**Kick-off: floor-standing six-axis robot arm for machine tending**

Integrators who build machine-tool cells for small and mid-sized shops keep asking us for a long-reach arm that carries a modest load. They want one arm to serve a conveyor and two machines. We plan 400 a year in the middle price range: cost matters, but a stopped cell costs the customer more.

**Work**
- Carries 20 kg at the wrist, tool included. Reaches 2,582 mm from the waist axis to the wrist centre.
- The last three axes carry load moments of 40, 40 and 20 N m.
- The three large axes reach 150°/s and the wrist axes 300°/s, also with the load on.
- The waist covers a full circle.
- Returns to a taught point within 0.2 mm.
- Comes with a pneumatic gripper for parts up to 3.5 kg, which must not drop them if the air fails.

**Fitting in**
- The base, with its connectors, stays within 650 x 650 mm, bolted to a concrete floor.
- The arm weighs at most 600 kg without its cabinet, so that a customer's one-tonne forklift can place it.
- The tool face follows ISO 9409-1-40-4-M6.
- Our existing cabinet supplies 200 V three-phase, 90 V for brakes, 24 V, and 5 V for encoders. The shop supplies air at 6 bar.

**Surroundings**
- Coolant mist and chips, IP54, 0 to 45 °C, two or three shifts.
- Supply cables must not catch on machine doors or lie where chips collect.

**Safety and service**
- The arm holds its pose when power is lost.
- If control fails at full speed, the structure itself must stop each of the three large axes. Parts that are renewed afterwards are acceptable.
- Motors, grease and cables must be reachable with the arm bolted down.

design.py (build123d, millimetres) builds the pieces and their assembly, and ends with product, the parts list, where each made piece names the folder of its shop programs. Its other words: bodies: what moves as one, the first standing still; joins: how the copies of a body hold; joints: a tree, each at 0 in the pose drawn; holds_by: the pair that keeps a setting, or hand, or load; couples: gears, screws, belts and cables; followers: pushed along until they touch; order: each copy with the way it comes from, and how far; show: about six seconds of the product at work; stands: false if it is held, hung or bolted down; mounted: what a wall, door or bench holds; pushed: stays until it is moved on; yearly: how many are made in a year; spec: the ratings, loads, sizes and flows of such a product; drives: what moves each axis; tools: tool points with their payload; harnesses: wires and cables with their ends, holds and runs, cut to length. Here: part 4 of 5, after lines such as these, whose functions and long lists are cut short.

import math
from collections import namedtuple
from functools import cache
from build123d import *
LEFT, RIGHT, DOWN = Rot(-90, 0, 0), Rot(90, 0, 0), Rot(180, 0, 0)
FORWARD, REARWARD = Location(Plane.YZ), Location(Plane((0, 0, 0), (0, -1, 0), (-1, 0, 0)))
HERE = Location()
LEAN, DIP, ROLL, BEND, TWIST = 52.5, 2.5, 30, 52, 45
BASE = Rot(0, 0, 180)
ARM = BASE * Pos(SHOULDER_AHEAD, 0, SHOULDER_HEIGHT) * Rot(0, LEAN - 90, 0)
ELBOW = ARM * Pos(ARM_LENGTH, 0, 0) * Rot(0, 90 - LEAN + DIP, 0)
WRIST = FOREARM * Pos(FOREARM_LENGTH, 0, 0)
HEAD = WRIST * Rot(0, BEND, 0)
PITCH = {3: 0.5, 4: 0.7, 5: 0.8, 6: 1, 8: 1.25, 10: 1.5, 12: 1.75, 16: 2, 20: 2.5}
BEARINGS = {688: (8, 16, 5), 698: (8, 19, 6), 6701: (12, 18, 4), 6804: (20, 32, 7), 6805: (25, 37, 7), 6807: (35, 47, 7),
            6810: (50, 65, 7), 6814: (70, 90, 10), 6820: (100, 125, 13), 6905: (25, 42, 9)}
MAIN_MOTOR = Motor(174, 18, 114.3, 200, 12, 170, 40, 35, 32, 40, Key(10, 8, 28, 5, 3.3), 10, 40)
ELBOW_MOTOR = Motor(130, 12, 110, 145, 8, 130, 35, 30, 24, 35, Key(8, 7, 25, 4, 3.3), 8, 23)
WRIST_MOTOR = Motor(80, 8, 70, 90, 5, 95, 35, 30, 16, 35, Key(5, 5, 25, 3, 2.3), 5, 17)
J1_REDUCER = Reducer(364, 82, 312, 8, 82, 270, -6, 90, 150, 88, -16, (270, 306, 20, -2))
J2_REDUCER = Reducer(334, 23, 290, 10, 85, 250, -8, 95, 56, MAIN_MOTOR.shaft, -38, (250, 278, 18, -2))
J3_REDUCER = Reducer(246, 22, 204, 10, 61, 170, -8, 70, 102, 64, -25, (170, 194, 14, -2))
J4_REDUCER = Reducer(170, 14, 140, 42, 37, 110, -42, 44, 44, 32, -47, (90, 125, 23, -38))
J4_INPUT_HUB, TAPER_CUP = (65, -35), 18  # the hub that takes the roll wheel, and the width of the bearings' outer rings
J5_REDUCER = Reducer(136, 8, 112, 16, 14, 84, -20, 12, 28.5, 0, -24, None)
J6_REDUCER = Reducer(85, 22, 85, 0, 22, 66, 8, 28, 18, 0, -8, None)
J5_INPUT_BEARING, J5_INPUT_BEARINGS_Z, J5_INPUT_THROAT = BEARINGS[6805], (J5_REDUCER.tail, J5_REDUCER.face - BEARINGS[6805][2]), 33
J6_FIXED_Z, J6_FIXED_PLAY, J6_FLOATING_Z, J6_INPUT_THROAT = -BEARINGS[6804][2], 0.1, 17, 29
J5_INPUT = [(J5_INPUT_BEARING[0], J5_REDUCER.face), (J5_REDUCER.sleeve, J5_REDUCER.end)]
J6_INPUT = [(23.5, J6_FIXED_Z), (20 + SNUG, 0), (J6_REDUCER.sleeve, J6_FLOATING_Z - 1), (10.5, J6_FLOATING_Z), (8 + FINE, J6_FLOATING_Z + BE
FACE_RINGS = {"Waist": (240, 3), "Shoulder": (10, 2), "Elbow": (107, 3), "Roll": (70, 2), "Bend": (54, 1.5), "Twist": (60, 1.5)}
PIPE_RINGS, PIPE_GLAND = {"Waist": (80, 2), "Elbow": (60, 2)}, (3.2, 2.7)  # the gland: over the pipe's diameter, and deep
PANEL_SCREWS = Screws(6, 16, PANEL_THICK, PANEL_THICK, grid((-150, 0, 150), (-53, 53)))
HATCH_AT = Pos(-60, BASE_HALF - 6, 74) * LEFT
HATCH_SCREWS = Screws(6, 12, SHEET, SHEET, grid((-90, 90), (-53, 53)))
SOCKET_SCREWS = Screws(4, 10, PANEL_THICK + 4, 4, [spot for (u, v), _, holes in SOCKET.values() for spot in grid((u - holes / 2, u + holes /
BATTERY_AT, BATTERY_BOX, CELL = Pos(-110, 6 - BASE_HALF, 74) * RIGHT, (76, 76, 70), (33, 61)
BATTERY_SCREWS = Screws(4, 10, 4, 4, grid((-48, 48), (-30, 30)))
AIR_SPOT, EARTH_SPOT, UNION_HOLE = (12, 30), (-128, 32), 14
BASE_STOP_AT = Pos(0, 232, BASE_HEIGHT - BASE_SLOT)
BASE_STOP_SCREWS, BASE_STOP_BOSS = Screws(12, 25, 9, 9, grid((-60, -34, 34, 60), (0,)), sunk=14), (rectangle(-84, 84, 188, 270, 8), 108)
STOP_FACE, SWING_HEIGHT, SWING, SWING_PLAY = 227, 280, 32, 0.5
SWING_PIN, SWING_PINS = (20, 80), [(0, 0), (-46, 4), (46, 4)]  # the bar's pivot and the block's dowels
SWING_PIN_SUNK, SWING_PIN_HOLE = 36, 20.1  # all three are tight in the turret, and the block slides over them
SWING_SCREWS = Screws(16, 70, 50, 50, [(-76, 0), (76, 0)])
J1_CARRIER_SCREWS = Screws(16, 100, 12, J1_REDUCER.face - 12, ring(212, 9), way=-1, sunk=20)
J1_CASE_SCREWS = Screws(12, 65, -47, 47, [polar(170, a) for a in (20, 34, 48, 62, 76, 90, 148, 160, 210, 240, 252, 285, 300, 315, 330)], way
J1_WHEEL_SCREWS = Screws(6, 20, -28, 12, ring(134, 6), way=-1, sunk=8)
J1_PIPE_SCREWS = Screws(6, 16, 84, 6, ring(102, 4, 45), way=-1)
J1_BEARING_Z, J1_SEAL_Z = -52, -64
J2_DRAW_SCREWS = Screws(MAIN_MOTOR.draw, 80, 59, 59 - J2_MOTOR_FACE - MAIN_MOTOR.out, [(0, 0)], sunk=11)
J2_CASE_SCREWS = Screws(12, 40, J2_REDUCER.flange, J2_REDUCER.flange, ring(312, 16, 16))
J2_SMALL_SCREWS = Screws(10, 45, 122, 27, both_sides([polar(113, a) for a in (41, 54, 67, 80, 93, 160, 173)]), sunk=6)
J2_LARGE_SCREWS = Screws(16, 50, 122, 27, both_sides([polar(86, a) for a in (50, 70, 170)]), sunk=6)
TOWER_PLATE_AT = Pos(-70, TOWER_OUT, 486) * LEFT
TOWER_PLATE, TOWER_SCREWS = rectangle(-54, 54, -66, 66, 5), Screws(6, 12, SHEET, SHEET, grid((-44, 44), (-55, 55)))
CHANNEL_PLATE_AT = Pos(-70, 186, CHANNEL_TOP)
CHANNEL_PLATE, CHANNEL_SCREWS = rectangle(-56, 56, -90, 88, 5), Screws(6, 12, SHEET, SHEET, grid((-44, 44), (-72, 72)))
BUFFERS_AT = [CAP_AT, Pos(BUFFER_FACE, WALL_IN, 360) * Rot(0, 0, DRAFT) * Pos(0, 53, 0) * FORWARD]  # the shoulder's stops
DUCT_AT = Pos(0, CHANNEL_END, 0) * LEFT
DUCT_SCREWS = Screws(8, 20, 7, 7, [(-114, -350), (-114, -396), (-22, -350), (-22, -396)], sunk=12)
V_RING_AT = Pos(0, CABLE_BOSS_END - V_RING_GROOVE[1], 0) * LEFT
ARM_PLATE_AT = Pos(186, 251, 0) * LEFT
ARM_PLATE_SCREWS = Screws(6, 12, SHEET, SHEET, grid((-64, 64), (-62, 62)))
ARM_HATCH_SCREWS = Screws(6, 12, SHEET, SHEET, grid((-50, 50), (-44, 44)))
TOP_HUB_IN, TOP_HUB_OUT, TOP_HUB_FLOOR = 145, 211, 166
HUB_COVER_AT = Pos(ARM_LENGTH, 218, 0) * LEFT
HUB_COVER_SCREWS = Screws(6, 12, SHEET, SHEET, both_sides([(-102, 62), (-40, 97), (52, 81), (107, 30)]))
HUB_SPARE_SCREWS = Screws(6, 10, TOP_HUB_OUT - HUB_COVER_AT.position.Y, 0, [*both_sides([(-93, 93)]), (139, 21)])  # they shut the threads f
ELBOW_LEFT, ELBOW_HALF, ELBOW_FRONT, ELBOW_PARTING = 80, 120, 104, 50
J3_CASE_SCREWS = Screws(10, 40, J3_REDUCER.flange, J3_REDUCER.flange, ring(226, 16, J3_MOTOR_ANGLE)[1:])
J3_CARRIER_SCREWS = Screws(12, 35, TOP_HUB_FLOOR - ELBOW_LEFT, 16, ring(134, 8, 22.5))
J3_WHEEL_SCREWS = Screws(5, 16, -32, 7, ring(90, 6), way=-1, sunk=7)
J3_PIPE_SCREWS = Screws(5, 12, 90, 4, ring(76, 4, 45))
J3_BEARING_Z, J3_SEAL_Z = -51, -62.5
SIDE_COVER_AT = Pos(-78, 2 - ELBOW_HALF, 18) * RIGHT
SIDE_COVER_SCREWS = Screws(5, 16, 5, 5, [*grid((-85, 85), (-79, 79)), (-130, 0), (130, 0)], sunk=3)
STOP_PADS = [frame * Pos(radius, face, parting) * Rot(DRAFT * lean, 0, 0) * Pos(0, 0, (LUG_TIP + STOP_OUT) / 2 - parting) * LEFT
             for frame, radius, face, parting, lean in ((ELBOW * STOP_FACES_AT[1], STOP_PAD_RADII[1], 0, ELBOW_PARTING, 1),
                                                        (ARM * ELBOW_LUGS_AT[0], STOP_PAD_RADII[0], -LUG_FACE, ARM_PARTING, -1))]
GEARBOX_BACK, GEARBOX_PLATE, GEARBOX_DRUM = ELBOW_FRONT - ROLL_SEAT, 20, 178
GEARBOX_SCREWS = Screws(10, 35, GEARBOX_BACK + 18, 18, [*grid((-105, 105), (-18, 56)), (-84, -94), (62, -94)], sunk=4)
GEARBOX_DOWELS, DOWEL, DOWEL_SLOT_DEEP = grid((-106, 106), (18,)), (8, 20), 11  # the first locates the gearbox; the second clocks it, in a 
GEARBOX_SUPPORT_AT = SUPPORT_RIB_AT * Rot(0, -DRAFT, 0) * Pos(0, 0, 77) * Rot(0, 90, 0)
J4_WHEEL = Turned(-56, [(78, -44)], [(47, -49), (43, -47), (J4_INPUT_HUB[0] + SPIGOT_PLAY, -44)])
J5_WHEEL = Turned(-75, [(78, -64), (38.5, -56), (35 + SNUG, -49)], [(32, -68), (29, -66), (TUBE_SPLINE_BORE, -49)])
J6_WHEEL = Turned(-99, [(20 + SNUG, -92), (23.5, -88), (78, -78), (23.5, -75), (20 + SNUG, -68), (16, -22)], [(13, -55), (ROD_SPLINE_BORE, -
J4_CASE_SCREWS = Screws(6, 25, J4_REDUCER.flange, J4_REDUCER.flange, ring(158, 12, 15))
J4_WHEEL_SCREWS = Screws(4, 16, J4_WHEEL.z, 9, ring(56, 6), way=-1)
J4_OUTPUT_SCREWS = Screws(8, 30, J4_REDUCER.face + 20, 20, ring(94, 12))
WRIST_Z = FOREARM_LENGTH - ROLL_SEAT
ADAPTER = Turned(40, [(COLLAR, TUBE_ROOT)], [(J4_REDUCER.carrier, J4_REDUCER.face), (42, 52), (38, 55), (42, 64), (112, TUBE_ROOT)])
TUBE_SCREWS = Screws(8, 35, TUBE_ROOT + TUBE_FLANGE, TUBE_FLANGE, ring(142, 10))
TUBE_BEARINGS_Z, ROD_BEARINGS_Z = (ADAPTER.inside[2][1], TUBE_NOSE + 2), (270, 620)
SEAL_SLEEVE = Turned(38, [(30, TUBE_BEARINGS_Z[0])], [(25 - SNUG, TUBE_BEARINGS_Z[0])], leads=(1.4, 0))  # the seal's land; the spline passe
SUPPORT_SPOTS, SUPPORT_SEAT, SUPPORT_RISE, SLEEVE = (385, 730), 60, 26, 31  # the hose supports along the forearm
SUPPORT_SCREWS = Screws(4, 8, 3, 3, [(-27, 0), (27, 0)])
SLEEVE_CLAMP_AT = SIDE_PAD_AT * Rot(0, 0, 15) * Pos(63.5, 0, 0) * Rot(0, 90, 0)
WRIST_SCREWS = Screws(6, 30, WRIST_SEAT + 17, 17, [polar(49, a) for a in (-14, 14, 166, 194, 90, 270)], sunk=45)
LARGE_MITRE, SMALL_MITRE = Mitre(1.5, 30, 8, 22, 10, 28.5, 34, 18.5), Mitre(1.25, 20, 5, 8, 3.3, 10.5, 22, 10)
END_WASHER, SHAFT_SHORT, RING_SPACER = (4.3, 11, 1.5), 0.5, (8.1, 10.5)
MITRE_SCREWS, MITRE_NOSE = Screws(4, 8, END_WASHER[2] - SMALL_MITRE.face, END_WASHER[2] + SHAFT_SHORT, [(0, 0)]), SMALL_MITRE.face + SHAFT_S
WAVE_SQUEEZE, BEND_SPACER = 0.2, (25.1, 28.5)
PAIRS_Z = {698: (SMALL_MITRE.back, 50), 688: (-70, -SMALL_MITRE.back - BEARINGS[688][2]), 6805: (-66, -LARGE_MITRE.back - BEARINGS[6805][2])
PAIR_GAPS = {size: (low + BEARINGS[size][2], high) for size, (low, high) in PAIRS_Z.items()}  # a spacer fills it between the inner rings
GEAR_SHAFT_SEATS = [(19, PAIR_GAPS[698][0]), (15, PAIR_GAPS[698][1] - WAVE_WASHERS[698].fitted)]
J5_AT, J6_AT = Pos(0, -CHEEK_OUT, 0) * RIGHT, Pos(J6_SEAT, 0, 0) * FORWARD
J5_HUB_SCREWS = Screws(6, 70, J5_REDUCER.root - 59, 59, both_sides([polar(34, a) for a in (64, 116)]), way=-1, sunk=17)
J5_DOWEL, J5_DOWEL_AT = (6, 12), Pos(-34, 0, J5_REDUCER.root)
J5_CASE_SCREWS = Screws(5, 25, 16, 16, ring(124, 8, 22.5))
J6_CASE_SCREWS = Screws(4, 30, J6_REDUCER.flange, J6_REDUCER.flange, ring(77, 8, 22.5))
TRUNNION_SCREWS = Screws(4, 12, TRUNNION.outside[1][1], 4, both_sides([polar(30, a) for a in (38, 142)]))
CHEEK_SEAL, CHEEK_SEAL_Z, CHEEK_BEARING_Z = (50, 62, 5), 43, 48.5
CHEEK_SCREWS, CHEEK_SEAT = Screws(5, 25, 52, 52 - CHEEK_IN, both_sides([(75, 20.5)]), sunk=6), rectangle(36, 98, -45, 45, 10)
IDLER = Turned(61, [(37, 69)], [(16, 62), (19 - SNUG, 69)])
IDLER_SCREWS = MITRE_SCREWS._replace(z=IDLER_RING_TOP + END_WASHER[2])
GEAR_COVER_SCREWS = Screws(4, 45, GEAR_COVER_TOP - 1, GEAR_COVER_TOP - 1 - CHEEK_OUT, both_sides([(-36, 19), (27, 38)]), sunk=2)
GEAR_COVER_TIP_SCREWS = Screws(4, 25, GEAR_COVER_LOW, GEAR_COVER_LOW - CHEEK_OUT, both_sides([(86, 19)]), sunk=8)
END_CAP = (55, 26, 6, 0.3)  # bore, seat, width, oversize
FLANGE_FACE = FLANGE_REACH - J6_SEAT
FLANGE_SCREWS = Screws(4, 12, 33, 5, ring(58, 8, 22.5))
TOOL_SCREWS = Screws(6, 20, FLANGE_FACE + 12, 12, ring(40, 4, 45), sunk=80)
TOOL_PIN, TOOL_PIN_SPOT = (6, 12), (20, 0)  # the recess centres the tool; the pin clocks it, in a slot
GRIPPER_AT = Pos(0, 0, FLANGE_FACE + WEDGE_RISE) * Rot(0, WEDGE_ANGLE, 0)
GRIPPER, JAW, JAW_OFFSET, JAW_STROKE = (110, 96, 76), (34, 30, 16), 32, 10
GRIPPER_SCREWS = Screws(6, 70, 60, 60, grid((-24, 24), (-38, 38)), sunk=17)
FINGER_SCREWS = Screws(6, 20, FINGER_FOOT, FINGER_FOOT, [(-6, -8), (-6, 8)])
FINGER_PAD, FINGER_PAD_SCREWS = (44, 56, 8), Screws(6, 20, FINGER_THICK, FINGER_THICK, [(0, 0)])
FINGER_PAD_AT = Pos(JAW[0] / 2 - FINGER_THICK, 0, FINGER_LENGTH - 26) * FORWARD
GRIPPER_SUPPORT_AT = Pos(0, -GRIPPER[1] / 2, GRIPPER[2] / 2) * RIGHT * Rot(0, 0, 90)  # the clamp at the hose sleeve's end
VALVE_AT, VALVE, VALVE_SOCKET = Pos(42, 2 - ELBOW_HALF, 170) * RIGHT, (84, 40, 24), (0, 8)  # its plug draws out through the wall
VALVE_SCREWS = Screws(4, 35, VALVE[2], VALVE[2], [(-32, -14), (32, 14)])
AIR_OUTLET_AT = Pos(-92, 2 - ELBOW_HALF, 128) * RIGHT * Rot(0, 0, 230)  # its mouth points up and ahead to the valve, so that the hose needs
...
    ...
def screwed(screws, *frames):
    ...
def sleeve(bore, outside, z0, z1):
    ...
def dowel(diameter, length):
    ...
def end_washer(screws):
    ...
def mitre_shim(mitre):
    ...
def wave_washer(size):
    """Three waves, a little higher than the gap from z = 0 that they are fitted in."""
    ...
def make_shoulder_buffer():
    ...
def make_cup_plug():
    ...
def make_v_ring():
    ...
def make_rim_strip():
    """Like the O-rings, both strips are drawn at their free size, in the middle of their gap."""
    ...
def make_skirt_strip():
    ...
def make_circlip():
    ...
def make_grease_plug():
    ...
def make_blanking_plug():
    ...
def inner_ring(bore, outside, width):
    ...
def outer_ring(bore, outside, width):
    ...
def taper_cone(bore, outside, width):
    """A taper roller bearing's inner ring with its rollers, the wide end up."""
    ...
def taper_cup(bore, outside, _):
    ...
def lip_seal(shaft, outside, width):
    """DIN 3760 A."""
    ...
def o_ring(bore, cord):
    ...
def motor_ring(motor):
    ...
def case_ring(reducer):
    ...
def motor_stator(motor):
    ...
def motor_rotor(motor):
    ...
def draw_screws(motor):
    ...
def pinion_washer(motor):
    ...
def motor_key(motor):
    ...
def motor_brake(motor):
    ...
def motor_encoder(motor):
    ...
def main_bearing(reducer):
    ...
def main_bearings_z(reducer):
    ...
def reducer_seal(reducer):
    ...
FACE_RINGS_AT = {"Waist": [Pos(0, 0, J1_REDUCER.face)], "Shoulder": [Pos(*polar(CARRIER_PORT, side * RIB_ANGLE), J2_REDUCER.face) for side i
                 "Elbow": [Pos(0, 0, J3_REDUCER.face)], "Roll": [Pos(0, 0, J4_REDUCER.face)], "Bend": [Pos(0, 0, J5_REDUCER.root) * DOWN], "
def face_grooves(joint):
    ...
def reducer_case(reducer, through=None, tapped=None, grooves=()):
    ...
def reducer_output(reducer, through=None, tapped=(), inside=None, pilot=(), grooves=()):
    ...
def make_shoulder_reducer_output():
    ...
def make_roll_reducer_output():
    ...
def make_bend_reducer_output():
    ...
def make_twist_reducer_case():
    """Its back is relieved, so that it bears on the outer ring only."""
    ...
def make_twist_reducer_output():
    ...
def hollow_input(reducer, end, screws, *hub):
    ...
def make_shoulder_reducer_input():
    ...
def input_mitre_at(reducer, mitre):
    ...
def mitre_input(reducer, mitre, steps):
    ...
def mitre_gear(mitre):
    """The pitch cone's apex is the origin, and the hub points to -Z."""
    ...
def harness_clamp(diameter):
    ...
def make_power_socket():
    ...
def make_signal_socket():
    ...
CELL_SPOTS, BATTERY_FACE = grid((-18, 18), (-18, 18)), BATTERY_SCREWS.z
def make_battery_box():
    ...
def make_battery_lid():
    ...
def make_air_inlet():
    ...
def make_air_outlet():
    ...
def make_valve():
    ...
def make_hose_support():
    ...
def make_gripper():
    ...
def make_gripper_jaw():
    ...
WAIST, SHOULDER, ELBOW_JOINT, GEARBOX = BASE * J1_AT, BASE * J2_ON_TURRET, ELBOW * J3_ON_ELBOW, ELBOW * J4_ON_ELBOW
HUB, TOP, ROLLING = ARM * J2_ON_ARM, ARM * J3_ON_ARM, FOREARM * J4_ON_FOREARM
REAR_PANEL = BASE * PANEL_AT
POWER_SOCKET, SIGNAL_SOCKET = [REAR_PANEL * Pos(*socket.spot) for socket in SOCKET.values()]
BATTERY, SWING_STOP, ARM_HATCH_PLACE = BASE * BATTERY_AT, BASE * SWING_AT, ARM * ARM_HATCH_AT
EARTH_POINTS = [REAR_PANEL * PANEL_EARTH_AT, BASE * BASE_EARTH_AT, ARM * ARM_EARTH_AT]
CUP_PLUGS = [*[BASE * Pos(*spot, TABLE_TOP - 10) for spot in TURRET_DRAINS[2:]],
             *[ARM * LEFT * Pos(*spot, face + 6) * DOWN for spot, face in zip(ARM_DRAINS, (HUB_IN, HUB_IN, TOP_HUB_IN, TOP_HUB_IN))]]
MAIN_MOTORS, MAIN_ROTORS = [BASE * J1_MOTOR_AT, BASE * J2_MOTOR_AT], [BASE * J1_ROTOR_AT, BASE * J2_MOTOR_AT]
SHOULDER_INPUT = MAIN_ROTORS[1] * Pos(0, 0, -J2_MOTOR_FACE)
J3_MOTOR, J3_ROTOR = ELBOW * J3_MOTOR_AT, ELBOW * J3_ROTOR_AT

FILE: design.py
WRIST_MOTORS, WRIST_ROTORS = [GEARBOX * at for at in WRIST_MOTOR_AT.values()], [GEARBOX * at for at in WRIST_ROTOR_AT.values()]
SPINDLES = GEARBOX * Pos(0, 0, WRIST_Z)
CROSS, SIDE = WRIST * LEFT, HEAD * LEFT
BEND_INPUT, TWIST_INPUT = WRIST * J5_AT * Rot(0, 0, J5_INPUT_TURN), HEAD * J6_AT * Rot(0, 0, J6_INPUT_TURN)
LARGE_MITRES = [SPINDLES, BEND_INPUT * input_mitre_at(J5_REDUCER, LARGE_MITRE)]
LARGE_SHIMS = [place * Pos(0, 0, z) for place in LARGE_MITRES for z in (0, LARGE_MITRE.back - LARGE_MITRE.face)]
SMALL_MITRES = [SPINDLES, SIDE * Rot(0, 0, FIRST_FLAT) * DOWN, HEAD * LAST_SHAFT_AT * DOWN, TWIST_INPUT * input_mitre_at(J6_REDUCER, SMALL_MITRE)]
FLANGE = HEAD * J6_AT * Rot(0, 0, -TWIST)
HAND = FLANGE * GRIPPER_AT
JAWS = [HAND * Rot(0, 0, turn) * Pos(JAW_OFFSET, 0, GRIPPER[2] + 4) for turn in (0, 180)]
LARGE_CLAMPS = [BASE * BASE_CLAMP_AT, BASE * TURRET_CLAMP_AT]
SMALL_CLAMPS = [BASE * CHANNEL_CLAMP_AT, *[ARM * at for at in ARM_CLAMPS_AT], ELBOW * ELBOW_CLAMP_AT]
SUPPORTS = [*[ROLLING * at for at in SUPPORTS_AT], GEARBOX * GEARBOX_SUPPORT_AT, HAND * GRIPPER_SUPPORT_AT]
SLEEVE_CLAMP = ROLLING * SLEEVE_CLAMP_AT
PLUGS = [frame * port.frame for frame, ports in zip((BASE, BASE, ARM, ELBOW, GEARBOX, WRIST, HEAD, SIDE), PORTS.values()) for port in ports]
# Each ball bearing: its place, the copy that it sits on, and the copy that it sits in.
BALL_BEARINGS = {
    6820: [(WAIST * Pos(0, 0, J1_BEARING_Z), "Waist wheel-1", "Turret-1")],
    6814: [(ELBOW_JOINT * Pos(0, 0, J3_BEARING_Z), "Elbow wheel-1", "Elbow housing-1")],
    6810: [(SIDE * Pos(0, 0, CHEEK_BEARING_Z), "Trunnion-1", "Wrist cheek-1")],
    6905: [(GEARBOX * Pos(0, 0, z), "Drive tube-1", host) for z, host in zip(TUBE_BEARINGS_Z, ("Forearm adapter-1", "Forearm-1"))],
    6701: [(GEARBOX * Pos(0, 0, z), "Drive rod-1", "Drive tube-1") for z in ROD_BEARINGS_Z],
    6807: [(GEARBOX * Pos(0, 0, J4_WHEEL.z), "Bend wheel-1", "Roll wheel-1")],
    6805: [(SPINDLES * Pos(0, 0, z), "Bend spindle-1", "Wrist body-1") for z in PAIRS_Z[6805]],
    6804: [(GEARBOX * Pos(0, 0, J6_WHEEL.z), "Twist wheel-1", "Gearbox-1"), (GEARBOX * Pos(0, 0, J5_WHEEL.z), "Twist wheel-1", "Bend wheel-1"),
           (TWIST_INPUT * Pos(0, 0, J6_FIXED_Z), "Twist reducer input-1", "Wrist head-1")],
    688: [*[(SPINDLES * Pos(0, 0, z), "Twist spindle-1", "Bend spindle-1") for z in PAIRS_Z[688]],
          (TWIST_INPUT * Pos(0, 0, J6_FLOATING_Z), "Twist reducer input-1", "Twist reducer output-1")],
    698: [*[(SIDE * Pos(0, 0, z), "First gear shaft-1", "Trunnion-1") for z in PAIRS_Z[698]],
          *[(HEAD * LAST_SHAFT_AT * Pos(0, 0, z), "Last gear shaft-1", "Cartridge-1") for z in PAIRS_Z[698]],
          (HEAD * IDLER_AT * Pos(0, 0, IDLER.inside[0][1]), "Idler pin-1", "Idler-1")],
}


def rings(size, make):
    return [place * make(*BEARINGS[size]) for place, *_ in BALL_BEARINGS[size]]


def main_rings(frame, reducer, make):
    """The rings of a reducer's two main bearings, back to back."""
    sizes, (rear, front) = main_bearing(reducer), main_bearings_z(reducer)
    return [frame * place * make(*sizes) for place in (Pos(0, 0, rear + sizes[2]) * DOWN, Pos(0, 0, front))]


def bend_input_rings(make):
    return [BEND_INPUT * Pos(0, 0, z) * make(*J5_INPUT_BEARING) for z in J5_INPUT_BEARINGS_Z]


def in_groove(bore, cord):
    return Pos(0, 0, -0.4 * cord) * o_ring(bore, cord)


def motor_o_ring(motor):
    return in_groove(*motor_ring(motor))


def face_o_rings(joint, frame):
    return [frame * place * in_groove(*FACE_RINGS[joint]) for place in FACE_RINGS_AT[joint]]


def case_o_ring(reducer):
    return Pos(0, 0, -4.5) * o_ring(*case_ring(reducer))


if __name__ == "__main__":
    assembly = Compound(children=[
        BASE * make_base(),  # Base-1
        REAR_PANEL * make_connector_plate(),  # Connector plate-1
        *screwed(PANEL_SCREWS, REAR_PANEL),  # Connector plate screw
        POWER_SOCKET * make_power_socket(),  # Power socket-1
        SIGNAL_SOCKET * make_signal_socket(),  # Signal socket-1
        *screwed(SOCKET_SCREWS, REAR_PANEL),  # Socket screw
        *screwed(EARTH_SCREWS, *EARTH_POINTS),  # Earth screw
        *[place * sleeve(6.4, 11, 0, EARTH_SCREWS.grip) for place in EARTH_POINTS],  # Earth washer
        REAR_PANEL * Pos(*AIR_SPOT) * make_air_inlet(),  # Air inlet-1
        BATTERY * make_battery_box(),  # Battery box-1
        *screwed(BATTERY_SCREWS, BATTERY),  # Battery box screw
        *[BATTERY * Pos(*spot, BATTERY_FACE - CELL[1]) * dowel(*CELL) for spot in CELL_SPOTS],  # Cell
        BATTERY * make_battery_lid(),  # Battery lid-1
        BASE * HATCH_AT * make_base_hatch(),  # Base hatch-1
        *screwed(HATCH_SCREWS, BASE * HATCH_AT),  # Hatch screw
        BASE * BASE_STOP_AT * make_base_stop(),  # Base stop-1
        *screwed(BASE_STOP_SCREWS, BASE * BASE_STOP_AT),  # Base stop screw

        WAIST * make_waist_pipe(),  # Waist pipe-1
        WAIST * make_waist_liner(),  # Waist liner-1
        WAIST * Pos(0, 0, J1_REDUCER.face + PIPE_GLAND[1] / 2) * o_ring(*PIPE_RINGS["Waist"]),  # Waist pipe O-ring-1
        *screwed(J1_PIPE_SCREWS, WAIST),  # Waist pipe screw
        WAIST * reducer_case(J1_REDUCER, tapped=J1_CASE_SCREWS),  # Waist reducer case-1
        WAIST * reducer_output(J1_REDUCER, through=J1_CARRIER_SCREWS, grooves=face_grooves("Waist")),  # Waist reducer output-1
        *face_o_rings("Waist", WAIST),  # Waist face O-ring
        WAIST * hollow_input(J1_REDUCER, 70, J1_WHEEL_SCREWS),  # Waist reducer input-1
        *main_rings(WAIST, J1_REDUCER, inner_ring),  # Waist main bearing inner ring
        *main_rings(WAIST, J1_REDUCER, outer_ring),  # Waist main bearing outer ring
        WAIST * reducer_seal(J1_REDUCER),  # Waist oil seal-1
        WAIST * case_o_ring(J1_REDUCER),  # Waist reducer O-ring-1
        *screwed(J1_CARRIER_SCREWS, WAIST),  # Waist output screw
        *screwed(J1_CASE_SCREWS, WAIST),  # Waist case screw
        WAIST * make_waist_wheel(),  # Waist wheel-1
        *screwed(J1_WHEEL_SCREWS, WAIST),  # Waist wheel screw
        WAIST * Pos(0, 0, J1_SEAL_Z) * lip_seal(80, 100, 10),  # Waist pipe seal-1
        MAIN_ROTORS[0] * make_waist_pinion(),  # Waist pinion-1
        MAIN_ROTORS[0] * pinion_washer(MAIN_MOTOR),  # Main pinion washer-1
        *screwed(draw_screws(MAIN_MOTOR), MAIN_ROTORS[0]),  # Main pinion screw
        *[place * motor_stator(MAIN_MOTOR) for place in MAIN_MOTORS],  # Main motor stator
        *[place * motor_rotor(MAIN_MOTOR) for place in MAIN_ROTORS],  # Main motor rotor
        *[place * motor_brake(MAIN_MOTOR) for place in MAIN_MOTORS],  # Main motor brake
        *[place * motor_encoder(MAIN_MOTOR) for place in MAIN_MOTORS],  # Main motor encoder
        *[place * motor_key(MAIN_MOTOR) for place in MAIN_ROTORS],  # Main motor key
        *[place * motor_o_ring(MAIN_MOTOR) for place in MAIN_MOTORS],  # Main motor O-ring
        *screwed(motor_screws(MAIN_MOTOR), *MAIN_MOTORS),  # Main motor screw

        BASE * make_turret(),  # Turret-1
        BASE * make_motor_cover(),  # Motor cover-1
        BASE * make_rim_strip(),  # Rim strip-1
        BASE * make_skirt_strip(),  # Skirt strip-1
        *screwed(HOOD_SCREWS, *[BASE * at for at in HOOD_SCREWS_AT]),  # Motor cover screw
        BASE * TOWER_PLATE_AT * make_tower_plate(),  # Tower plate-1
        *screwed(TOWER_SCREWS, BASE * TOWER_PLATE_AT),  # Tower plate screw
        *[BASE * at * make_shoulder_buffer() for at in BUFFERS_AT],  # Shoulder buffer
        SWING_STOP * Pos(0, 0, SWING_PLAY) * make_swing_stop(),  # Swing stop-1
        *[SWING_STOP * Pos(*spot, -SWING_PIN_SUNK) * dowel(*SWING_PIN) for spot in SWING_PINS],  # Swing pin
        SWING_STOP * make_swing_block(),  # Swing block-1
        *screwed(SWING_SCREWS, SWING_STOP),  # Swing block screw
        BASE * CHANNEL_PLATE_AT * make_channel_plate(),  # Channel plate-1
        *screwed(CHANNEL_SCREWS, BASE * CHANNEL_PLATE_AT),  # Channel plate screw
        BASE * DUCT_AT * make_duct(),  # Duct-1
        *screwed(DUCT_SCREWS, BASE * DUCT_AT),  # Duct screw
        BASE * DUCT_AT * make_duct_cover(),  # Duct cover-1
        *screwed(DUCT_COVER_SCREWS, BASE * DUCT_AT),  # Duct cover screw
        SHOULDER * reducer_case(J2_REDUCER, through=J2_CASE_SCREWS),  # Shoulder reducer case-1
        HUB * make_shoulder_reducer_output(),  # Shoulder reducer output-1
        *face_o_rings("Shoulder", HUB),  # Shoulder face O-ring
        SHOULDER_INPUT * make_shoulder_reducer_input(),  # Shoulder reducer input-1
        *screwed(J2_DRAW_SCREWS, SHOULDER_INPUT),  # Shoulder input screw
        *main_rings(SHOULDER, J2_REDUCER, inner_ring),  # Shoulder main bearing inner ring
        *main_rings(SHOULDER, J2_REDUCER, outer_ring),  # Shoulder main bearing outer ring
        SHOULDER * reducer_seal(J2_REDUCER),  # Shoulder oil seal-1
        SHOULDER * case_o_ring(J2_REDUCER),  # Shoulder reducer O-ring-1
        *screwed(J2_CASE_SCREWS, SHOULDER),  # Shoulder case screw

        ARM * make_lower_arm(),  # Lower arm-1
        ARM * V_RING_AT * make_v_ring(),  # V-ring-1
        *screwed(J2_SMALL_SCREWS, HUB),  # Small hub screw
        *screwed(J2_LARGE_SCREWS, HUB),  # Large hub screw
        ARM * ARM_PLATE_AT * make_arm_plate(),  # Arm plate-1
        *screwed(ARM_PLATE_SCREWS, ARM * ARM_PLATE_AT),  # Arm plate screw
        ARM_HATCH_PLACE * make_arm_hatch(),  # Arm hatch-1
        *screwed(ARM_HATCH_SCREWS, ARM_HATCH_PLACE),  # Arm hatch screw
        ARM * HUB_COVER_AT * make_hub_cover(),  # Hub cover-1
        *screwed(HUB_COVER_SCREWS, ARM * HUB_COVER_AT),  # Hub cover screw
        *screwed(HUB_SPARE_SCREWS, ARM * HUB_COVER_AT),  # Hub spare screw
        ARM * HUB_COVER_AT * Pos(*HUB_COVER_PLUG) * make_blanking_plug(),  # Blanking plug-1
        TOP * make_elbow_pipe(),  # Elbow pipe-1
        TOP * make_elbow_liner(),  # Elbow liner-1
        TOP * Pos(0, 0, TOP_HUB_FLOOR - ELBOW_LEFT - PIPE_GLAND[1] / 2) * o_ring(*PIPE_RINGS["Elbow"]),  # Elbow pipe O-ring-1
        *screwed(J3_PIPE_SCREWS, TOP),  # Elbow pipe screw
        ELBOW_JOINT * reducer_case(J3_REDUCER, through=J3_CASE_SCREWS),  # Elbow reducer case-1
        TOP * reducer_output(J3_REDUCER, tapped=[J3_CARRIER_SCREWS], grooves=face_grooves("Elbow")),  # Elbow reducer output-1
        *face_o_rings("Elbow", TOP),  # Elbow face O-ring
        ELBOW_JOINT * hollow_input(J3_REDUCER, 58, J3_WHEEL_SCREWS),  # Elbow reducer input-1
        *main_rings(ELBOW_JOINT, J3_REDUCER, inner_ring),  # Elbow main bearing inner ring
        *main_rings(ELBOW_JOINT, J3_REDUCER, outer_ring),  # Elbow main bearing outer ring
        ELBOW_JOINT * reducer_seal(J3_REDUCER),  # Elbow oil seal-1

        ELBOW_JOINT * case_o_ring(J3_REDUCER),  # Elbow reducer O-ring-1
        *screwed(J3_CARRIER_SCREWS, TOP),  # Elbow output screw
        *screwed(J3_CASE_SCREWS, ELBOW_JOINT),  # Elbow case screw
        ELBOW_JOINT * make_elbow_wheel(),  # Elbow wheel-1
        *screwed(J3_WHEEL_SCREWS, ELBOW_JOINT),  # Elbow wheel screw
        ELBOW_JOINT * Pos(0, 0, J3_SEAL_Z) * lip_seal(60, 80, 8),  # Elbow pipe seal-1
        J3_ROTOR * make_elbow_pinion(),  # Elbow pinion-1
        J3_ROTOR * pinion_washer(ELBOW_MOTOR),  # Elbow pinion washer-1
        *screwed(draw_screws(ELBOW_MOTOR), J3_ROTOR),  # Elbow pinion screw
        J3_MOTOR * motor_stator(ELBOW_MOTOR),  # Elbow motor stator-1
        J3_ROTOR * motor_rotor(ELBOW_MOTOR),  # Elbow motor rotor-1
        J3_MOTOR * motor_brake(ELBOW_MOTOR),  # Elbow motor brake-1
        J3_MOTOR * motor_encoder(ELBOW_MOTOR),  # Elbow motor encoder-1
        J3_ROTOR * motor_key(ELBOW_MOTOR),  # Elbow motor key-1
        J3_MOTOR * motor_o_ring(ELBOW_MOTOR),  # Elbow motor O-ring-1
        *screwed(motor_screws(ELBOW_MOTOR), J3_MOTOR),  # Elbow motor screw

        ELBOW * make_elbow_housing(),  # Elbow housing-1
        ELBOW * make_elbow_cover(),  # Elbow cover-1
        *[screw for screws, face in zip(RIM_SCREWS, RIM_FACES) for screw in screwed(screws, ELBOW * Location(face))],  # Elbow cover screw
        ELBOW * SIDE_COVER_AT * make_side_cover(),  # Side cover-1
        *screwed(SIDE_COVER_SCREWS, ELBOW * SIDE_COVER_AT),  # Side cover screw
        *[place * make_stop_pad() for place in STOP_PADS],  # Stop pad
        ELBOW * AIR_OUTLET_AT * make_air_outlet(),  # Air outlet-1
        ELBOW * VALVE_AT * make_valve(),  # Valve-1
        *screwed(VALVE_SCREWS, ELBOW * VALVE_AT),  # Valve screw

        GEARBOX * make_gearbox(),  # Gearbox-1
        *screwed(GEARBOX_SCREWS, GEARBOX),  # Gearbox screw
        *[GEARBOX * Pos(*spot, GEARBOX_BACK - DOWEL[1] / 2) * dowel(*DOWEL) for spot in GEARBOX_DOWELS],  # Gearbox dowel
        *[place * motor_stator(WRIST_MOTOR) for place in WRIST_MOTORS],  # Wrist motor stator
        *[place * motor_rotor(WRIST_MOTOR) for place in WRIST_ROTORS],  # Wrist motor rotor
        *[place * motor_brake(WRIST_MOTOR) for place in WRIST_MOTORS],  # Wrist motor brake
        *[place * motor_encoder(WRIST_MOTOR) for place in WRIST_MOTORS],  # Wrist motor encoder
        *[place * motor_key(WRIST_MOTOR) for place in WRIST_ROTORS],  # Wrist motor key
        *[place * motor_o_ring(WRIST_MOTOR) for place in WRIST_MOTORS],  # Wrist motor O-ring
        *screwed(motor_screws(WRIST_MOTOR), *WRIST_MOTORS),  # Wrist motor screw
        *[place * pinion_washer(WRIST_MOTOR) for place in WRIST_ROTORS],  # Wrist pinion washer
        *screwed(draw_screws(WRIST_MOTOR), *WRIST_ROTORS),  # Wrist pinion screw
        WRIST_ROTORS[0] * make_roll_pinion(),  # Roll pinion-1
        WRIST_ROTORS[1] * make_bend_pinion(),  # Bend pinion-1
        WRIST_ROTORS[2] * make_twist_pinion(),  # Twist pinion-1
        GEARBOX * make_roll_wheel(),  # Roll wheel-1
        GEARBOX * make_bend_wheel(),  # Bend wheel-1
        GEARBOX * make_twist_wheel(),  # Twist wheel-1
        *screwed(J4_WHEEL_SCREWS, GEARBOX),  # Roll wheel screw
        GEARBOX * reducer_case(J4_REDUCER, through=J4_CASE_SCREWS),  # Roll reducer case-1
        ROLLING * make_roll_reducer_output(),  # Roll reducer output-1
        *face_o_rings("Roll", ROLLING),  # Roll face O-ring
        GEARBOX * hollow_input(J4_REDUCER, 34, J4_WHEEL_SCREWS, J4_INPUT_HUB),  # Roll reducer input-1
        *main_rings(GEARBOX, J4_REDUCER, taper_cone),  # Roll main bearing inner ring
        *main_rings(GEARBOX, J4_REDUCER, taper_cup),  # Roll main bearing outer ring
        GEARBOX * reducer_seal(J4_REDUCER),  # Roll oil seal-1
        GEARBOX * case_o_ring(J4_REDUCER),  # Roll reducer O-ring-1
        *screwed(J4_CASE_SCREWS, GEARBOX),  # Roll case screw

        ROLLING * make_forearm_adapter(),  # Forearm adapter-1
        *screwed(J4_OUTPUT_SCREWS, ROLLING),  # Roll output screw
        ROLLING * Pos(0, 0, ADAPTER.inside[1][1]) * DOWN * lip_seal(30, 42, 7),  # Drive tube seal-1
        ROLLING * make_forearm(),  # Forearm-1
        *screwed(TUBE_SCREWS, ROLLING),  # Forearm screw
        *[place * make_hose_support() for place in SUPPORTS],  # Hose support
        SLEEVE_CLAMP * harness_clamp(SLEEVE),  # Sleeve clamp-1
        *screwed(SUPPORT_SCREWS, *SUPPORTS),  # Hose support screw
        *screwed(CLAMP_SCREWS[SLEEVE], SLEEVE_CLAMP),  # Sleeve clamp screw
        GEARBOX * make_drive_tube(),  # Drive tube-1
        GEARBOX * make_drive_rod(),  # Drive rod-1
        GEARBOX * turned(SEAL_SLEEVE),  # Seal sleeve-1

        WRIST * make_wrist_body(),  # Wrist body-1
        *screwed(WRIST_SCREWS, WRIST * FORWARD),  # Wrist screw
        WRIST * FORWARD * Pos(0, 0, END_CAP[1]) * dowel(END_CAP[0] + END_CAP[3], END_CAP[2]),  # End cap-1
        SPINDLES * make_bend_spindle(),  # Bend spindle-1
        SPINDLES * make_twist_spindle(),  # Twist spindle-1
        SPINDLES * sleeve(*RING_SPACER, *PAIR_GAPS[688]),  # Spindle spacer-1
        SPINDLES * sleeve(*BEND_SPACER, *PAIR_GAPS[6805]),  # Bend spacer-1
        SPINDLES * Pos(0, 0, PAIR_GAPS[688][0]) * wave_washer(688),  # Wave washer 688-1
        SPINDLES * Pos(0, 0, PAIR_GAPS[6805][0]) * wave_washer(6805),  # Wave washer 6805-1
        *[place * mitre_shim(LARGE_MITRE) for place in LARGE_SHIMS],  # Large shim
        *[place * mitre_shim(SMALL_MITRE) for place in SMALL_MITRES],  # Small shim
        *[place * mitre_gear(LARGE_MITRE) for place in LARGE_MITRES],  # Large mitre gear
        *[place * make_circlip() for place in LARGE_MITRES],  # Circlip
        *[place * mitre_gear(SMALL_MITRE) for place in SMALL_MITRES],  # Small mitre gear
        *[place * end_washer(MITRE_SCREWS) for place in SMALL_MITRES],  # Mitre washer
        *screwed(MITRE_SCREWS, *SMALL_MITRES),  # Mitre screw
        HEAD * make_wrist_head(),  # Wrist head-1
        SIDE * make_wrist_cheek(),  # Wrist cheek-1
        SIDE * Pos(0, 0, CHEEK_SEAL_Z) * lip_seal(*CHEEK_SEAL),  # Cheek seal-1
        *screwed(CHEEK_SCREWS, SIDE),  # Cheek screw
        HEAD * J5_AT * reducer_case(J5_REDUCER, through=J5_CASE_SCREWS),  # Bend reducer case-1
        WRIST * J5_AT * make_bend_reducer_output(),  # Bend reducer output-1
        WRIST * J5_AT * J5_DOWEL_AT * Pos(0, 0, -J5_DOWEL[1] / 2) * dowel(*J5_DOWEL),  # Bend dowel-1
        *face_o_rings("Bend", WRIST * J5_AT),  # Bend face O-ring
        BEND_INPUT * mitre_input(J5_REDUCER, LARGE_MITRE, J5_INPUT),  # Bend reducer input-1
        *bend_input_rings(inner_ring),  # Bend input bearing inner ring
        *bend_input_rings(outer_ring),  # Bend input bearing outer ring
        HEAD * J5_AT * case_o_ring(J5_REDUCER),  # Bend reducer O-ring-1
        *screwed(J5_HUB_SCREWS, WRIST * J5_AT),  # Bend output screw
        HEAD * J5_AT * make_bend_cover(),  # Bend cover-1
        *screwed(J5_CASE_SCREWS, HEAD * J5_AT),  # Bend case screw
        CROSS * make_trunnion(),  # Trunnion-1
        *screwed(TRUNNION_SCREWS, CROSS),  # Trunnion screw
        SIDE * make_first_gear_shaft(),  # First gear shaft-1
        HEAD * IDLER_AT * make_idler(),  # Idler-1
        HEAD * IDLER_AT * make_idler_pin(),  # Idler pin-1
        HEAD * IDLER_AT * end_washer(IDLER_SCREWS),  # Idler washer-1
        *screwed(IDLER_SCREWS, HEAD * IDLER_AT),  # Idler screw
        HEAD * LAST_SHAFT_AT * make_cartridge(),  # Cartridge-1
        HEAD * LAST_SHAFT_AT * make_last_gear_shaft(),  # Last gear shaft-1
        *[place * sleeve(*RING_SPACER, *PAIR_GAPS[698]) for place in (SIDE, HEAD * LAST_SHAFT_AT)],  # Gear shaft spacer
        *[place * Pos(0, 0, GEAR_SHAFT_SEATS[1][1]) * wave_washer(698) for place in (CROSS, HEAD * LAST_SHAFT_AT)],  # Wave washer 698
        SIDE * make_gear_cover(),  # Gear cover-1
        *screwed(GEAR_COVER_SCREWS, SIDE),  # Gear cover screw
        *screwed(GEAR_COVER_TIP_SCREWS, SIDE),  # Gear cover tip screw
        HEAD * J6_AT * make_twist_reducer_case(),  # Twist reducer case-1
        *face_o_rings("Twist", HEAD * J6_AT),  # Twist face O-ring
        FLANGE * make_twist_reducer_output(),  # Twist reducer output-1
        TWIST_INPUT * mitre_input(J6_REDUCER, SMALL_MITRE, J6_INPUT),  # Twist reducer input-1
        *screwed(J6_CASE_SCREWS, HEAD * J6_AT),  # Twist case screw
        FLANGE * make_tool_flange(),  # Tool flange-1
        *screwed(FLANGE_SCREWS, FLANGE),  # Flange screw

        FLANGE * Pos(*TOOL_PIN_SPOT, FLANGE_FACE - TOOL_PIN[1] / 2) * dowel(*TOOL_PIN),  # Tool pin-1
        FLANGE * make_tool_wedge(),  # Tool wedge-1
        *screwed(TOOL_SCREWS, FLANGE),  # Tool screw
        HAND * make_gripper(),  # Gripper-1
        *screwed(GRIPPER_SCREWS, HAND),  # Gripper screw
        *[place * make_gripper_jaw() for place in JAWS],  # Gripper jaw
        *[place * make_finger() for place in JAWS],  # Finger
        *screwed(FINGER_SCREWS, *JAWS),  # Finger screw
        *[place * FINGER_PAD_AT * make_finger_pad() for place in JAWS],  # Finger pad
        *screwed(FINGER_PAD_SCREWS, *[place * FINGER_PAD_AT for place in JAWS]),  # Finger pad screw

        *rings(6820, inner_ring),  # Bearing 6820 inner ring
        *rings(6820, outer_ring),  # Bearing 6820 outer ring
        *rings(6814, inner_ring),  # Bearing 6814 inner ring
        *rings(6814, outer_ring),  # Bearing 6814 outer ring
        *rings(6810, inner_ring),  # Bearing 6810 inner ring
        *rings(6810, outer_ring),  # Bearing 6810 outer ring
        *rings(6905, inner_ring),  # Bearing 6905 inner ring
        *rings(6905, outer_ring),  # Bearing 6905 outer ring
        *rings(6701, inner_ring),  # Bearing 6701 inner ring
        *rings(6701, outer_ring),  # Bearing 6701 outer ring
        *rings(6807, inner_ring),  # Bearing 6807 inner ring
        *rings(6807, outer_ring),  # Bearing 6807 outer ring
        *rings(6805, inner_ring),  # Bearing 6805 inner ring
        *rings(6805, outer_ring),  # Bearing 6805 outer ring
        *rings(6804, inner_ring),  # Bearing 6804 inner ring
        *rings(6804, outer_ring),  # Bearing 6804 outer ring
        *rings(698, inner_ring),  # Bearing 698 inner ring
        *rings(698, outer_ring),  # Bearing 698 outer ring
        *rings(688, inner_ring),  # Bearing 688 inner ring
        *rings(688, outer_ring),  # Bearing 688 outer ring
        *[place * harness_clamp(LARGE_CLAMP) for place in LARGE_CLAMPS],  # Large harness clamp
        *[place * harness_clamp(SMALL_CLAMP) for place in SMALL_CLAMPS],  # Small harness clamp
        *screwed(CLAMP_SCREWS[LARGE_CLAMP], *LARGE_CLAMPS),  # Clamp screw
        *screwed(CLAMP_SCREWS[SMALL_CLAMP], *SMALL_CLAMPS),  # Clamp screw
        *[place * make_grease_plug() for place in PLUGS],  # Grease plug
        *[place * make_cup_plug() for place in CUP_PLUGS],  # Cup plug
    ])


# ---- The product

UP, BACK = (0, 0, 1), (0, 0, -1)


def at(frame, *point):
    return [round(v, 3) for v in (frame * Pos(*point or (0, 0, 0))).position]


def way(frame, direction=UP):
    return [round(v, 6) for v in ((frame * Pos(*direction)).position - frame.position).normalized()]


def copies(name, *numbers):
    return [f"{name}-{n}" for n in numbers or (1,)]


ROBOT_GRAMS, TOOL_GRAMS = 530000, 4000
YELLOW, GREY = "#f2cd00 paint", "dark grey paint"
IRON, ALLOY, GEAR_STEEL, BAR, STEEL = "ductile iron", "aluminium A356", "case-hardening steel 16MnCr5", "aluminium 6061-T6", "mild steel S235"
# The aluminium castings are aged to T6 before machining, and the pattern maker fillets the inside corners of all castings
MADE = {
    ("cast iron", GREY): ["Base"],
    (STEEL, GREY): ["Connector plate"],
    ("steel C45", GREY): ["Base stop"],
    ("steel DC01", GREY): ["Base hatch"],
    (IRON, YELLOW): ["Turret", "Lower arm"],
    (ALLOY, YELLOW): ["Motor cover", "Duct", "Duct cover", "Elbow housing", "Elbow cover", "Side cover", "Gearbox", "Forearm", "Wrist body", "Wrist head", "Gear cover"],
    ("steel DC01", YELLOW): ["Tower plate", "Channel plate", "Arm plate", "Arm hatch", "Hub cover"],
    (BAR, YELLOW): ["Forearm adapter", "Bend cover", "Wrist cheek"],
    ("steel C45", YELLOW): ["Swing block"],
    ("structural steel S355", "blackened steel"): ["Swing stop"],
    (GEAR_STEEL, "ground steel"): ["Waist wheel", "Waist pinion", "Elbow wheel", "Elbow pinion", "Roll wheel", "Roll pinion", "Bend wheel", "Bend pinion",
                                   "Twist wheel", "Twist pinion", "First gear shaft", "Last gear shaft", "Idler"],
    ("steel C45", "bright steel"): ["Waist pipe", "Elbow pipe", "Trunnion", "Cartridge", "Idler pin"],
    ("alloy steel 42CrMo4", "bright steel"): ["Drive tube", "Drive rod", "Bend spindle", "Twist spindle"],
    ("steel C45", "blackened steel"): ["Tool flange", "Finger pad"],
    ("acetal (POM)", "black plastic"): ["Waist liner", "Elbow liner"],
    ("TPU", "black rubber"): ["Stop pad"],  # 95 Shore A
    (BAR, "black paint"): ["Tool wedge"],
    (BAR, "#5d5a40 paint"): ["Finger"],
}
# Each kind of screw: its pattern, the frames in which it stands, and the body or bodies that it belongs to.
# Screws go in with thread locker, and every cover, plate and flange that lies on a milled face on liquid gasket; neither is drawn
SCREWS = {
    "Connector plate screw": (PANEL_SCREWS, [REAR_PANEL], "base"), "Socket screw": (SOCKET_SCREWS, [REAR_PANEL], "base"),
    "Earth screw": (EARTH_SCREWS, EARTH_POINTS, ["base", "base", "lower arm"]), "Battery box screw": (BATTERY_SCREWS, [BATTERY], "base"),
    "Hatch screw": (HATCH_SCREWS, [BASE * HATCH_AT], "base"), "Base stop screw": (BASE_STOP_SCREWS, [BASE * BASE_STOP_AT], "base"),
    "Waist pipe screw": (J1_PIPE_SCREWS, [WAIST], "base"), "Waist output screw": (J1_CARRIER_SCREWS, [WAIST], "base"),
    "Waist case screw": (J1_CASE_SCREWS, [WAIST], "turret"), "Waist wheel screw": (J1_WHEEL_SCREWS, [WAIST], "waist gear"),
    "Main pinion screw": (draw_screws(MAIN_MOTOR), MAIN_ROTORS[:1], "waist rotor"), "Main motor screw": (motor_screws(MAIN_MOTOR), MAIN_MOTORS, "turret"),
    "Shoulder input screw": (J2_DRAW_SCREWS, [SHOULDER_INPUT], "shoulder rotor"),
    "Motor cover screw": (HOOD_SCREWS, [BASE * place for place in HOOD_SCREWS_AT], "turret"),
    "Tower plate screw": (TOWER_SCREWS, [BASE * TOWER_PLATE_AT], "turret"), "Channel plate screw": (CHANNEL_SCREWS, [BASE * CHANNEL_PLATE_AT], "turret"),
    "Duct screw": (DUCT_SCREWS, [BASE * DUCT_AT], "turret"), "Duct cover screw": (DUCT_COVER_SCREWS, [BASE * DUCT_AT], "turret"),
    "Shoulder case screw": (J2_CASE_SCREWS, [SHOULDER], "turret"), "Swing block screw": (SWING_SCREWS, [SWING_STOP], "turret"),
    "Arm hatch screw": (ARM_HATCH_SCREWS, [ARM_HATCH_PLACE], "lower arm"), "Hub spare screw": (HUB_SPARE_SCREWS, [ARM * HUB_COVER_AT], "lower arm"),
    "Small hub screw": (J2_SMALL_SCREWS, [HUB], "lower arm"), "Large hub screw": (J2_LARGE_SCREWS, [HUB], "lower arm"),
    "Arm plate screw": (ARM_PLATE_SCREWS, [ARM * ARM_PLATE_AT], "lower arm"), "Hub cover screw": (HUB_COVER_SCREWS, [ARM * HUB_COVER_AT], "lower arm"),
    "Elbow pipe screw": (J3_PIPE_SCREWS, [TOP], "lower arm"), "Elbow output screw": (J3_CARRIER_SCREWS, [TOP], "lower arm"),
    "Elbow case screw": (J3_CASE_SCREWS, [ELBOW_JOINT], "elbow"), "Elbow wheel screw": (J3_WHEEL_SCREWS, [ELBOW_JOINT], "elbow gear"),
    "Elbow pinion screw": (draw_screws(ELBOW_MOTOR), [J3_ROTOR], "elbow rotor"), "Elbow motor screw": (motor_screws(ELBOW_MOTOR), [J3_MOTOR], "elbow"),
    "Elbow cover screw": (RIM_SCREWS[0]._replace(spots=[(0, 0)]), [seat for screws, face in zip(RIM_SCREWS, RIM_FACES) for seat in seats(screws, ELBOW * Location(face))], "elbow"),
    "Side cover screw": (SIDE_COVER_SCREWS, [ELBOW * SIDE_COVER_AT], "elbow"),
    "Valve screw": (VALVE_SCREWS, [ELBOW * VALVE_AT], "elbow"), "Gearbox screw": (GEARBOX_SCREWS, [GEARBOX], "elbow"),
    "Wrist motor screw": (motor_screws(WRIST_MOTOR), WRIST_MOTORS, "elbow"),
    "Wrist pinion screw": (draw_screws(WRIST_MOTOR), WRIST_ROTORS, ["roll rotor", "bend rotor", "twist rotor"]),
    "Roll wheel screw": (J4_WHEEL_SCREWS, [GEARBOX], "roll gear"), "Roll case screw": (J4_CASE_SCREWS, [GEARBOX], "elbow"),
    "Roll output screw": (J4_OUTPUT_SCREWS, [ROLLING], "forearm"), "Forearm screw": (TUBE_SCREWS, [ROLLING], "forearm"),
    "Hose support screw": (SUPPORT_SCREWS, SUPPORTS, ["forearm", "forearm", "elbow", "flange"]), "Wrist screw": (WRIST_SCREWS, [WRIST * FORWARD], "forearm"),
    "Bend output screw": (J5_HUB_SCREWS, [WRIST * J5_AT], "forearm"), "Trunnion screw": (TRUNNION_SCREWS, [CROSS], "forearm"),
    "Bend case screw": (J5_CASE_SCREWS, [HEAD * J5_AT], "head"), "Idler screw": (IDLER_SCREWS, [HEAD * IDLER_AT], "head"),
    "Cheek screw": (CHEEK_SCREWS, [SIDE], "head"),
    "Gear cover screw": (GEAR_COVER_SCREWS, [SIDE], "head"), "Gear cover tip screw": (GEAR_COVER_TIP_SCREWS, [SIDE], "head"),
    "Twist case screw": (J6_CASE_SCREWS, [HEAD * J6_AT], "head"), "Flange screw": (FLANGE_SCREWS, [FLANGE], "flange"),
    "Tool screw": (TOOL_SCREWS, [FLANGE], "flange"), "Gripper screw": (GRIPPER_SCREWS, [HAND], "flange"),
    "Finger screw": (FINGER_SCREWS, JAWS, ["jaw", "other jaw"]),
    "Finger pad screw": (FINGER_PAD_SCREWS, [place * FINGER_PAD_AT for place in JAWS], ["jaw", "other jaw"]),
    "Clamp screw": (CLAMP_SCREWS[LARGE_CLAMP], LARGE_CLAMPS + SMALL_CLAMPS, ["base", "turret", "turret", "lower arm", "lower arm", "elbow"]),
    "Sleeve clamp screw": (CLAMP_SCREWS[SLEEVE], [SLEEVE_CLAMP], "forearm"),
    "Mitre screw": (MITRE_SCREWS, SMALL_MITRES, ["twist shaft", "first gear", "last gear", "twist gear"]),
}
MOTORS = {  # its name as sold, and the grams of stator, rotor, brake and encoder
    "Main": (MAIN_MOTOR, "AC servo motor 4.5 kW, 200 V, 30 N m at 38 A up to 1450 rpm, 4000 rpm at most, flange 174, with 90 V brake and absolute encoder", (11500, 5500, 5000, 600)),
    "Elbow": (ELBOW_MOTOR, "AC servo motor 2.5 kW, 200 V, 8 N m at 10 A up to 3000 rpm, 4000 rpm at most, flange 130, with 90 V brake and absolute encoder", (5200, 2400, 2200, 450)),
    "Wrist": (WRIST_MOTOR, "AC servo motor 750 W, 200 V, 2.4 N m at 4.5 A up to 3000 rpm, 5000 rpm at most, flange 80, with 90 V brake and absolute encoder", (1700, 700, 600, 200)),
}
REDUCERS = {  # its name as sold, the grams of case, output and input, and their bodies
    "Waist": (J1_REDUCER, "cycloidal reducer, hollow, size 200C, 34.86 to 1, 1960 N m", (22000, 24000, 5000), ("turret", "base", "waist gear")),
    "Shoulder": (J2_REDUCER, "cycloidal reducer, size 320E, 129 to 1, 3136 N m", (12500, 27000, 1500), ("turret", "lower arm", "shoulder rotor")),
    "Elbow": (J3_REDUCER, "cycloidal reducer, hollow, size 100C, 36.75 to 1, 980 N m", (6500, 8500, 3000), ("elbow", "lower arm", "elbow gear")),
    "Roll": (J4_REDUCER, "cycloidal reducer, hollow, size 140, on two taper roller main bearings 32918, 50 to 1, 200 N m", (3100, 3500, 600), ("elbow", "forearm", "roll gear")),
    "Bend": (J5_REDUCER, "strain wave reducer, flat unit 32 with crossed roller bearing and input shaft on two ball bearings, 50 to 1, 53 N m", (1200, 1000, 200), ("head", "forearm", "bend gear")),
    "Twist": (J6_REDUCER, "strain wave reducer, flat unit 25 with crossed roller bearing, 50 to 1, 27 N m", (580, 480, 40), ("head", "flange", "twist gear")),
}
# 20 kg is the arm's rating. This gripper is for parts up to 3.5 kg, which its serrated pads hold six times over, and on its spring alone twice.
GRIPPER_NAME = "parallel gripper with double-acting air cylinder and force-retaining spring, 10 mm a jaw, 700 N at 6 bar, 230 N without air"
MOTOR_PARTS, REDUCER_PARTS = ("stator", "rotor", "brake", "encoder"), ("case", "output", "input")
BEND_INPUT_RINGS = {side: copies(f"Bend input bearing {side} ring", 1, 2) for side in ("inner", "outer")}


def threads(*patterns, frame=HERE):
    return [{"male": False, "d": s.size, "pitch": PITCH[s.size], "from": at(seat, 0, 0, -s.grip), "to": at(seat, 0, 0, -s.grip - thread_depth(s))}
            for s in patterns for seat in seats(s, frame)]


def bought(name, material, finish, grams, **more):
    return {"bought": name, "material": material, "finish": finish, "grams": grams, **more}
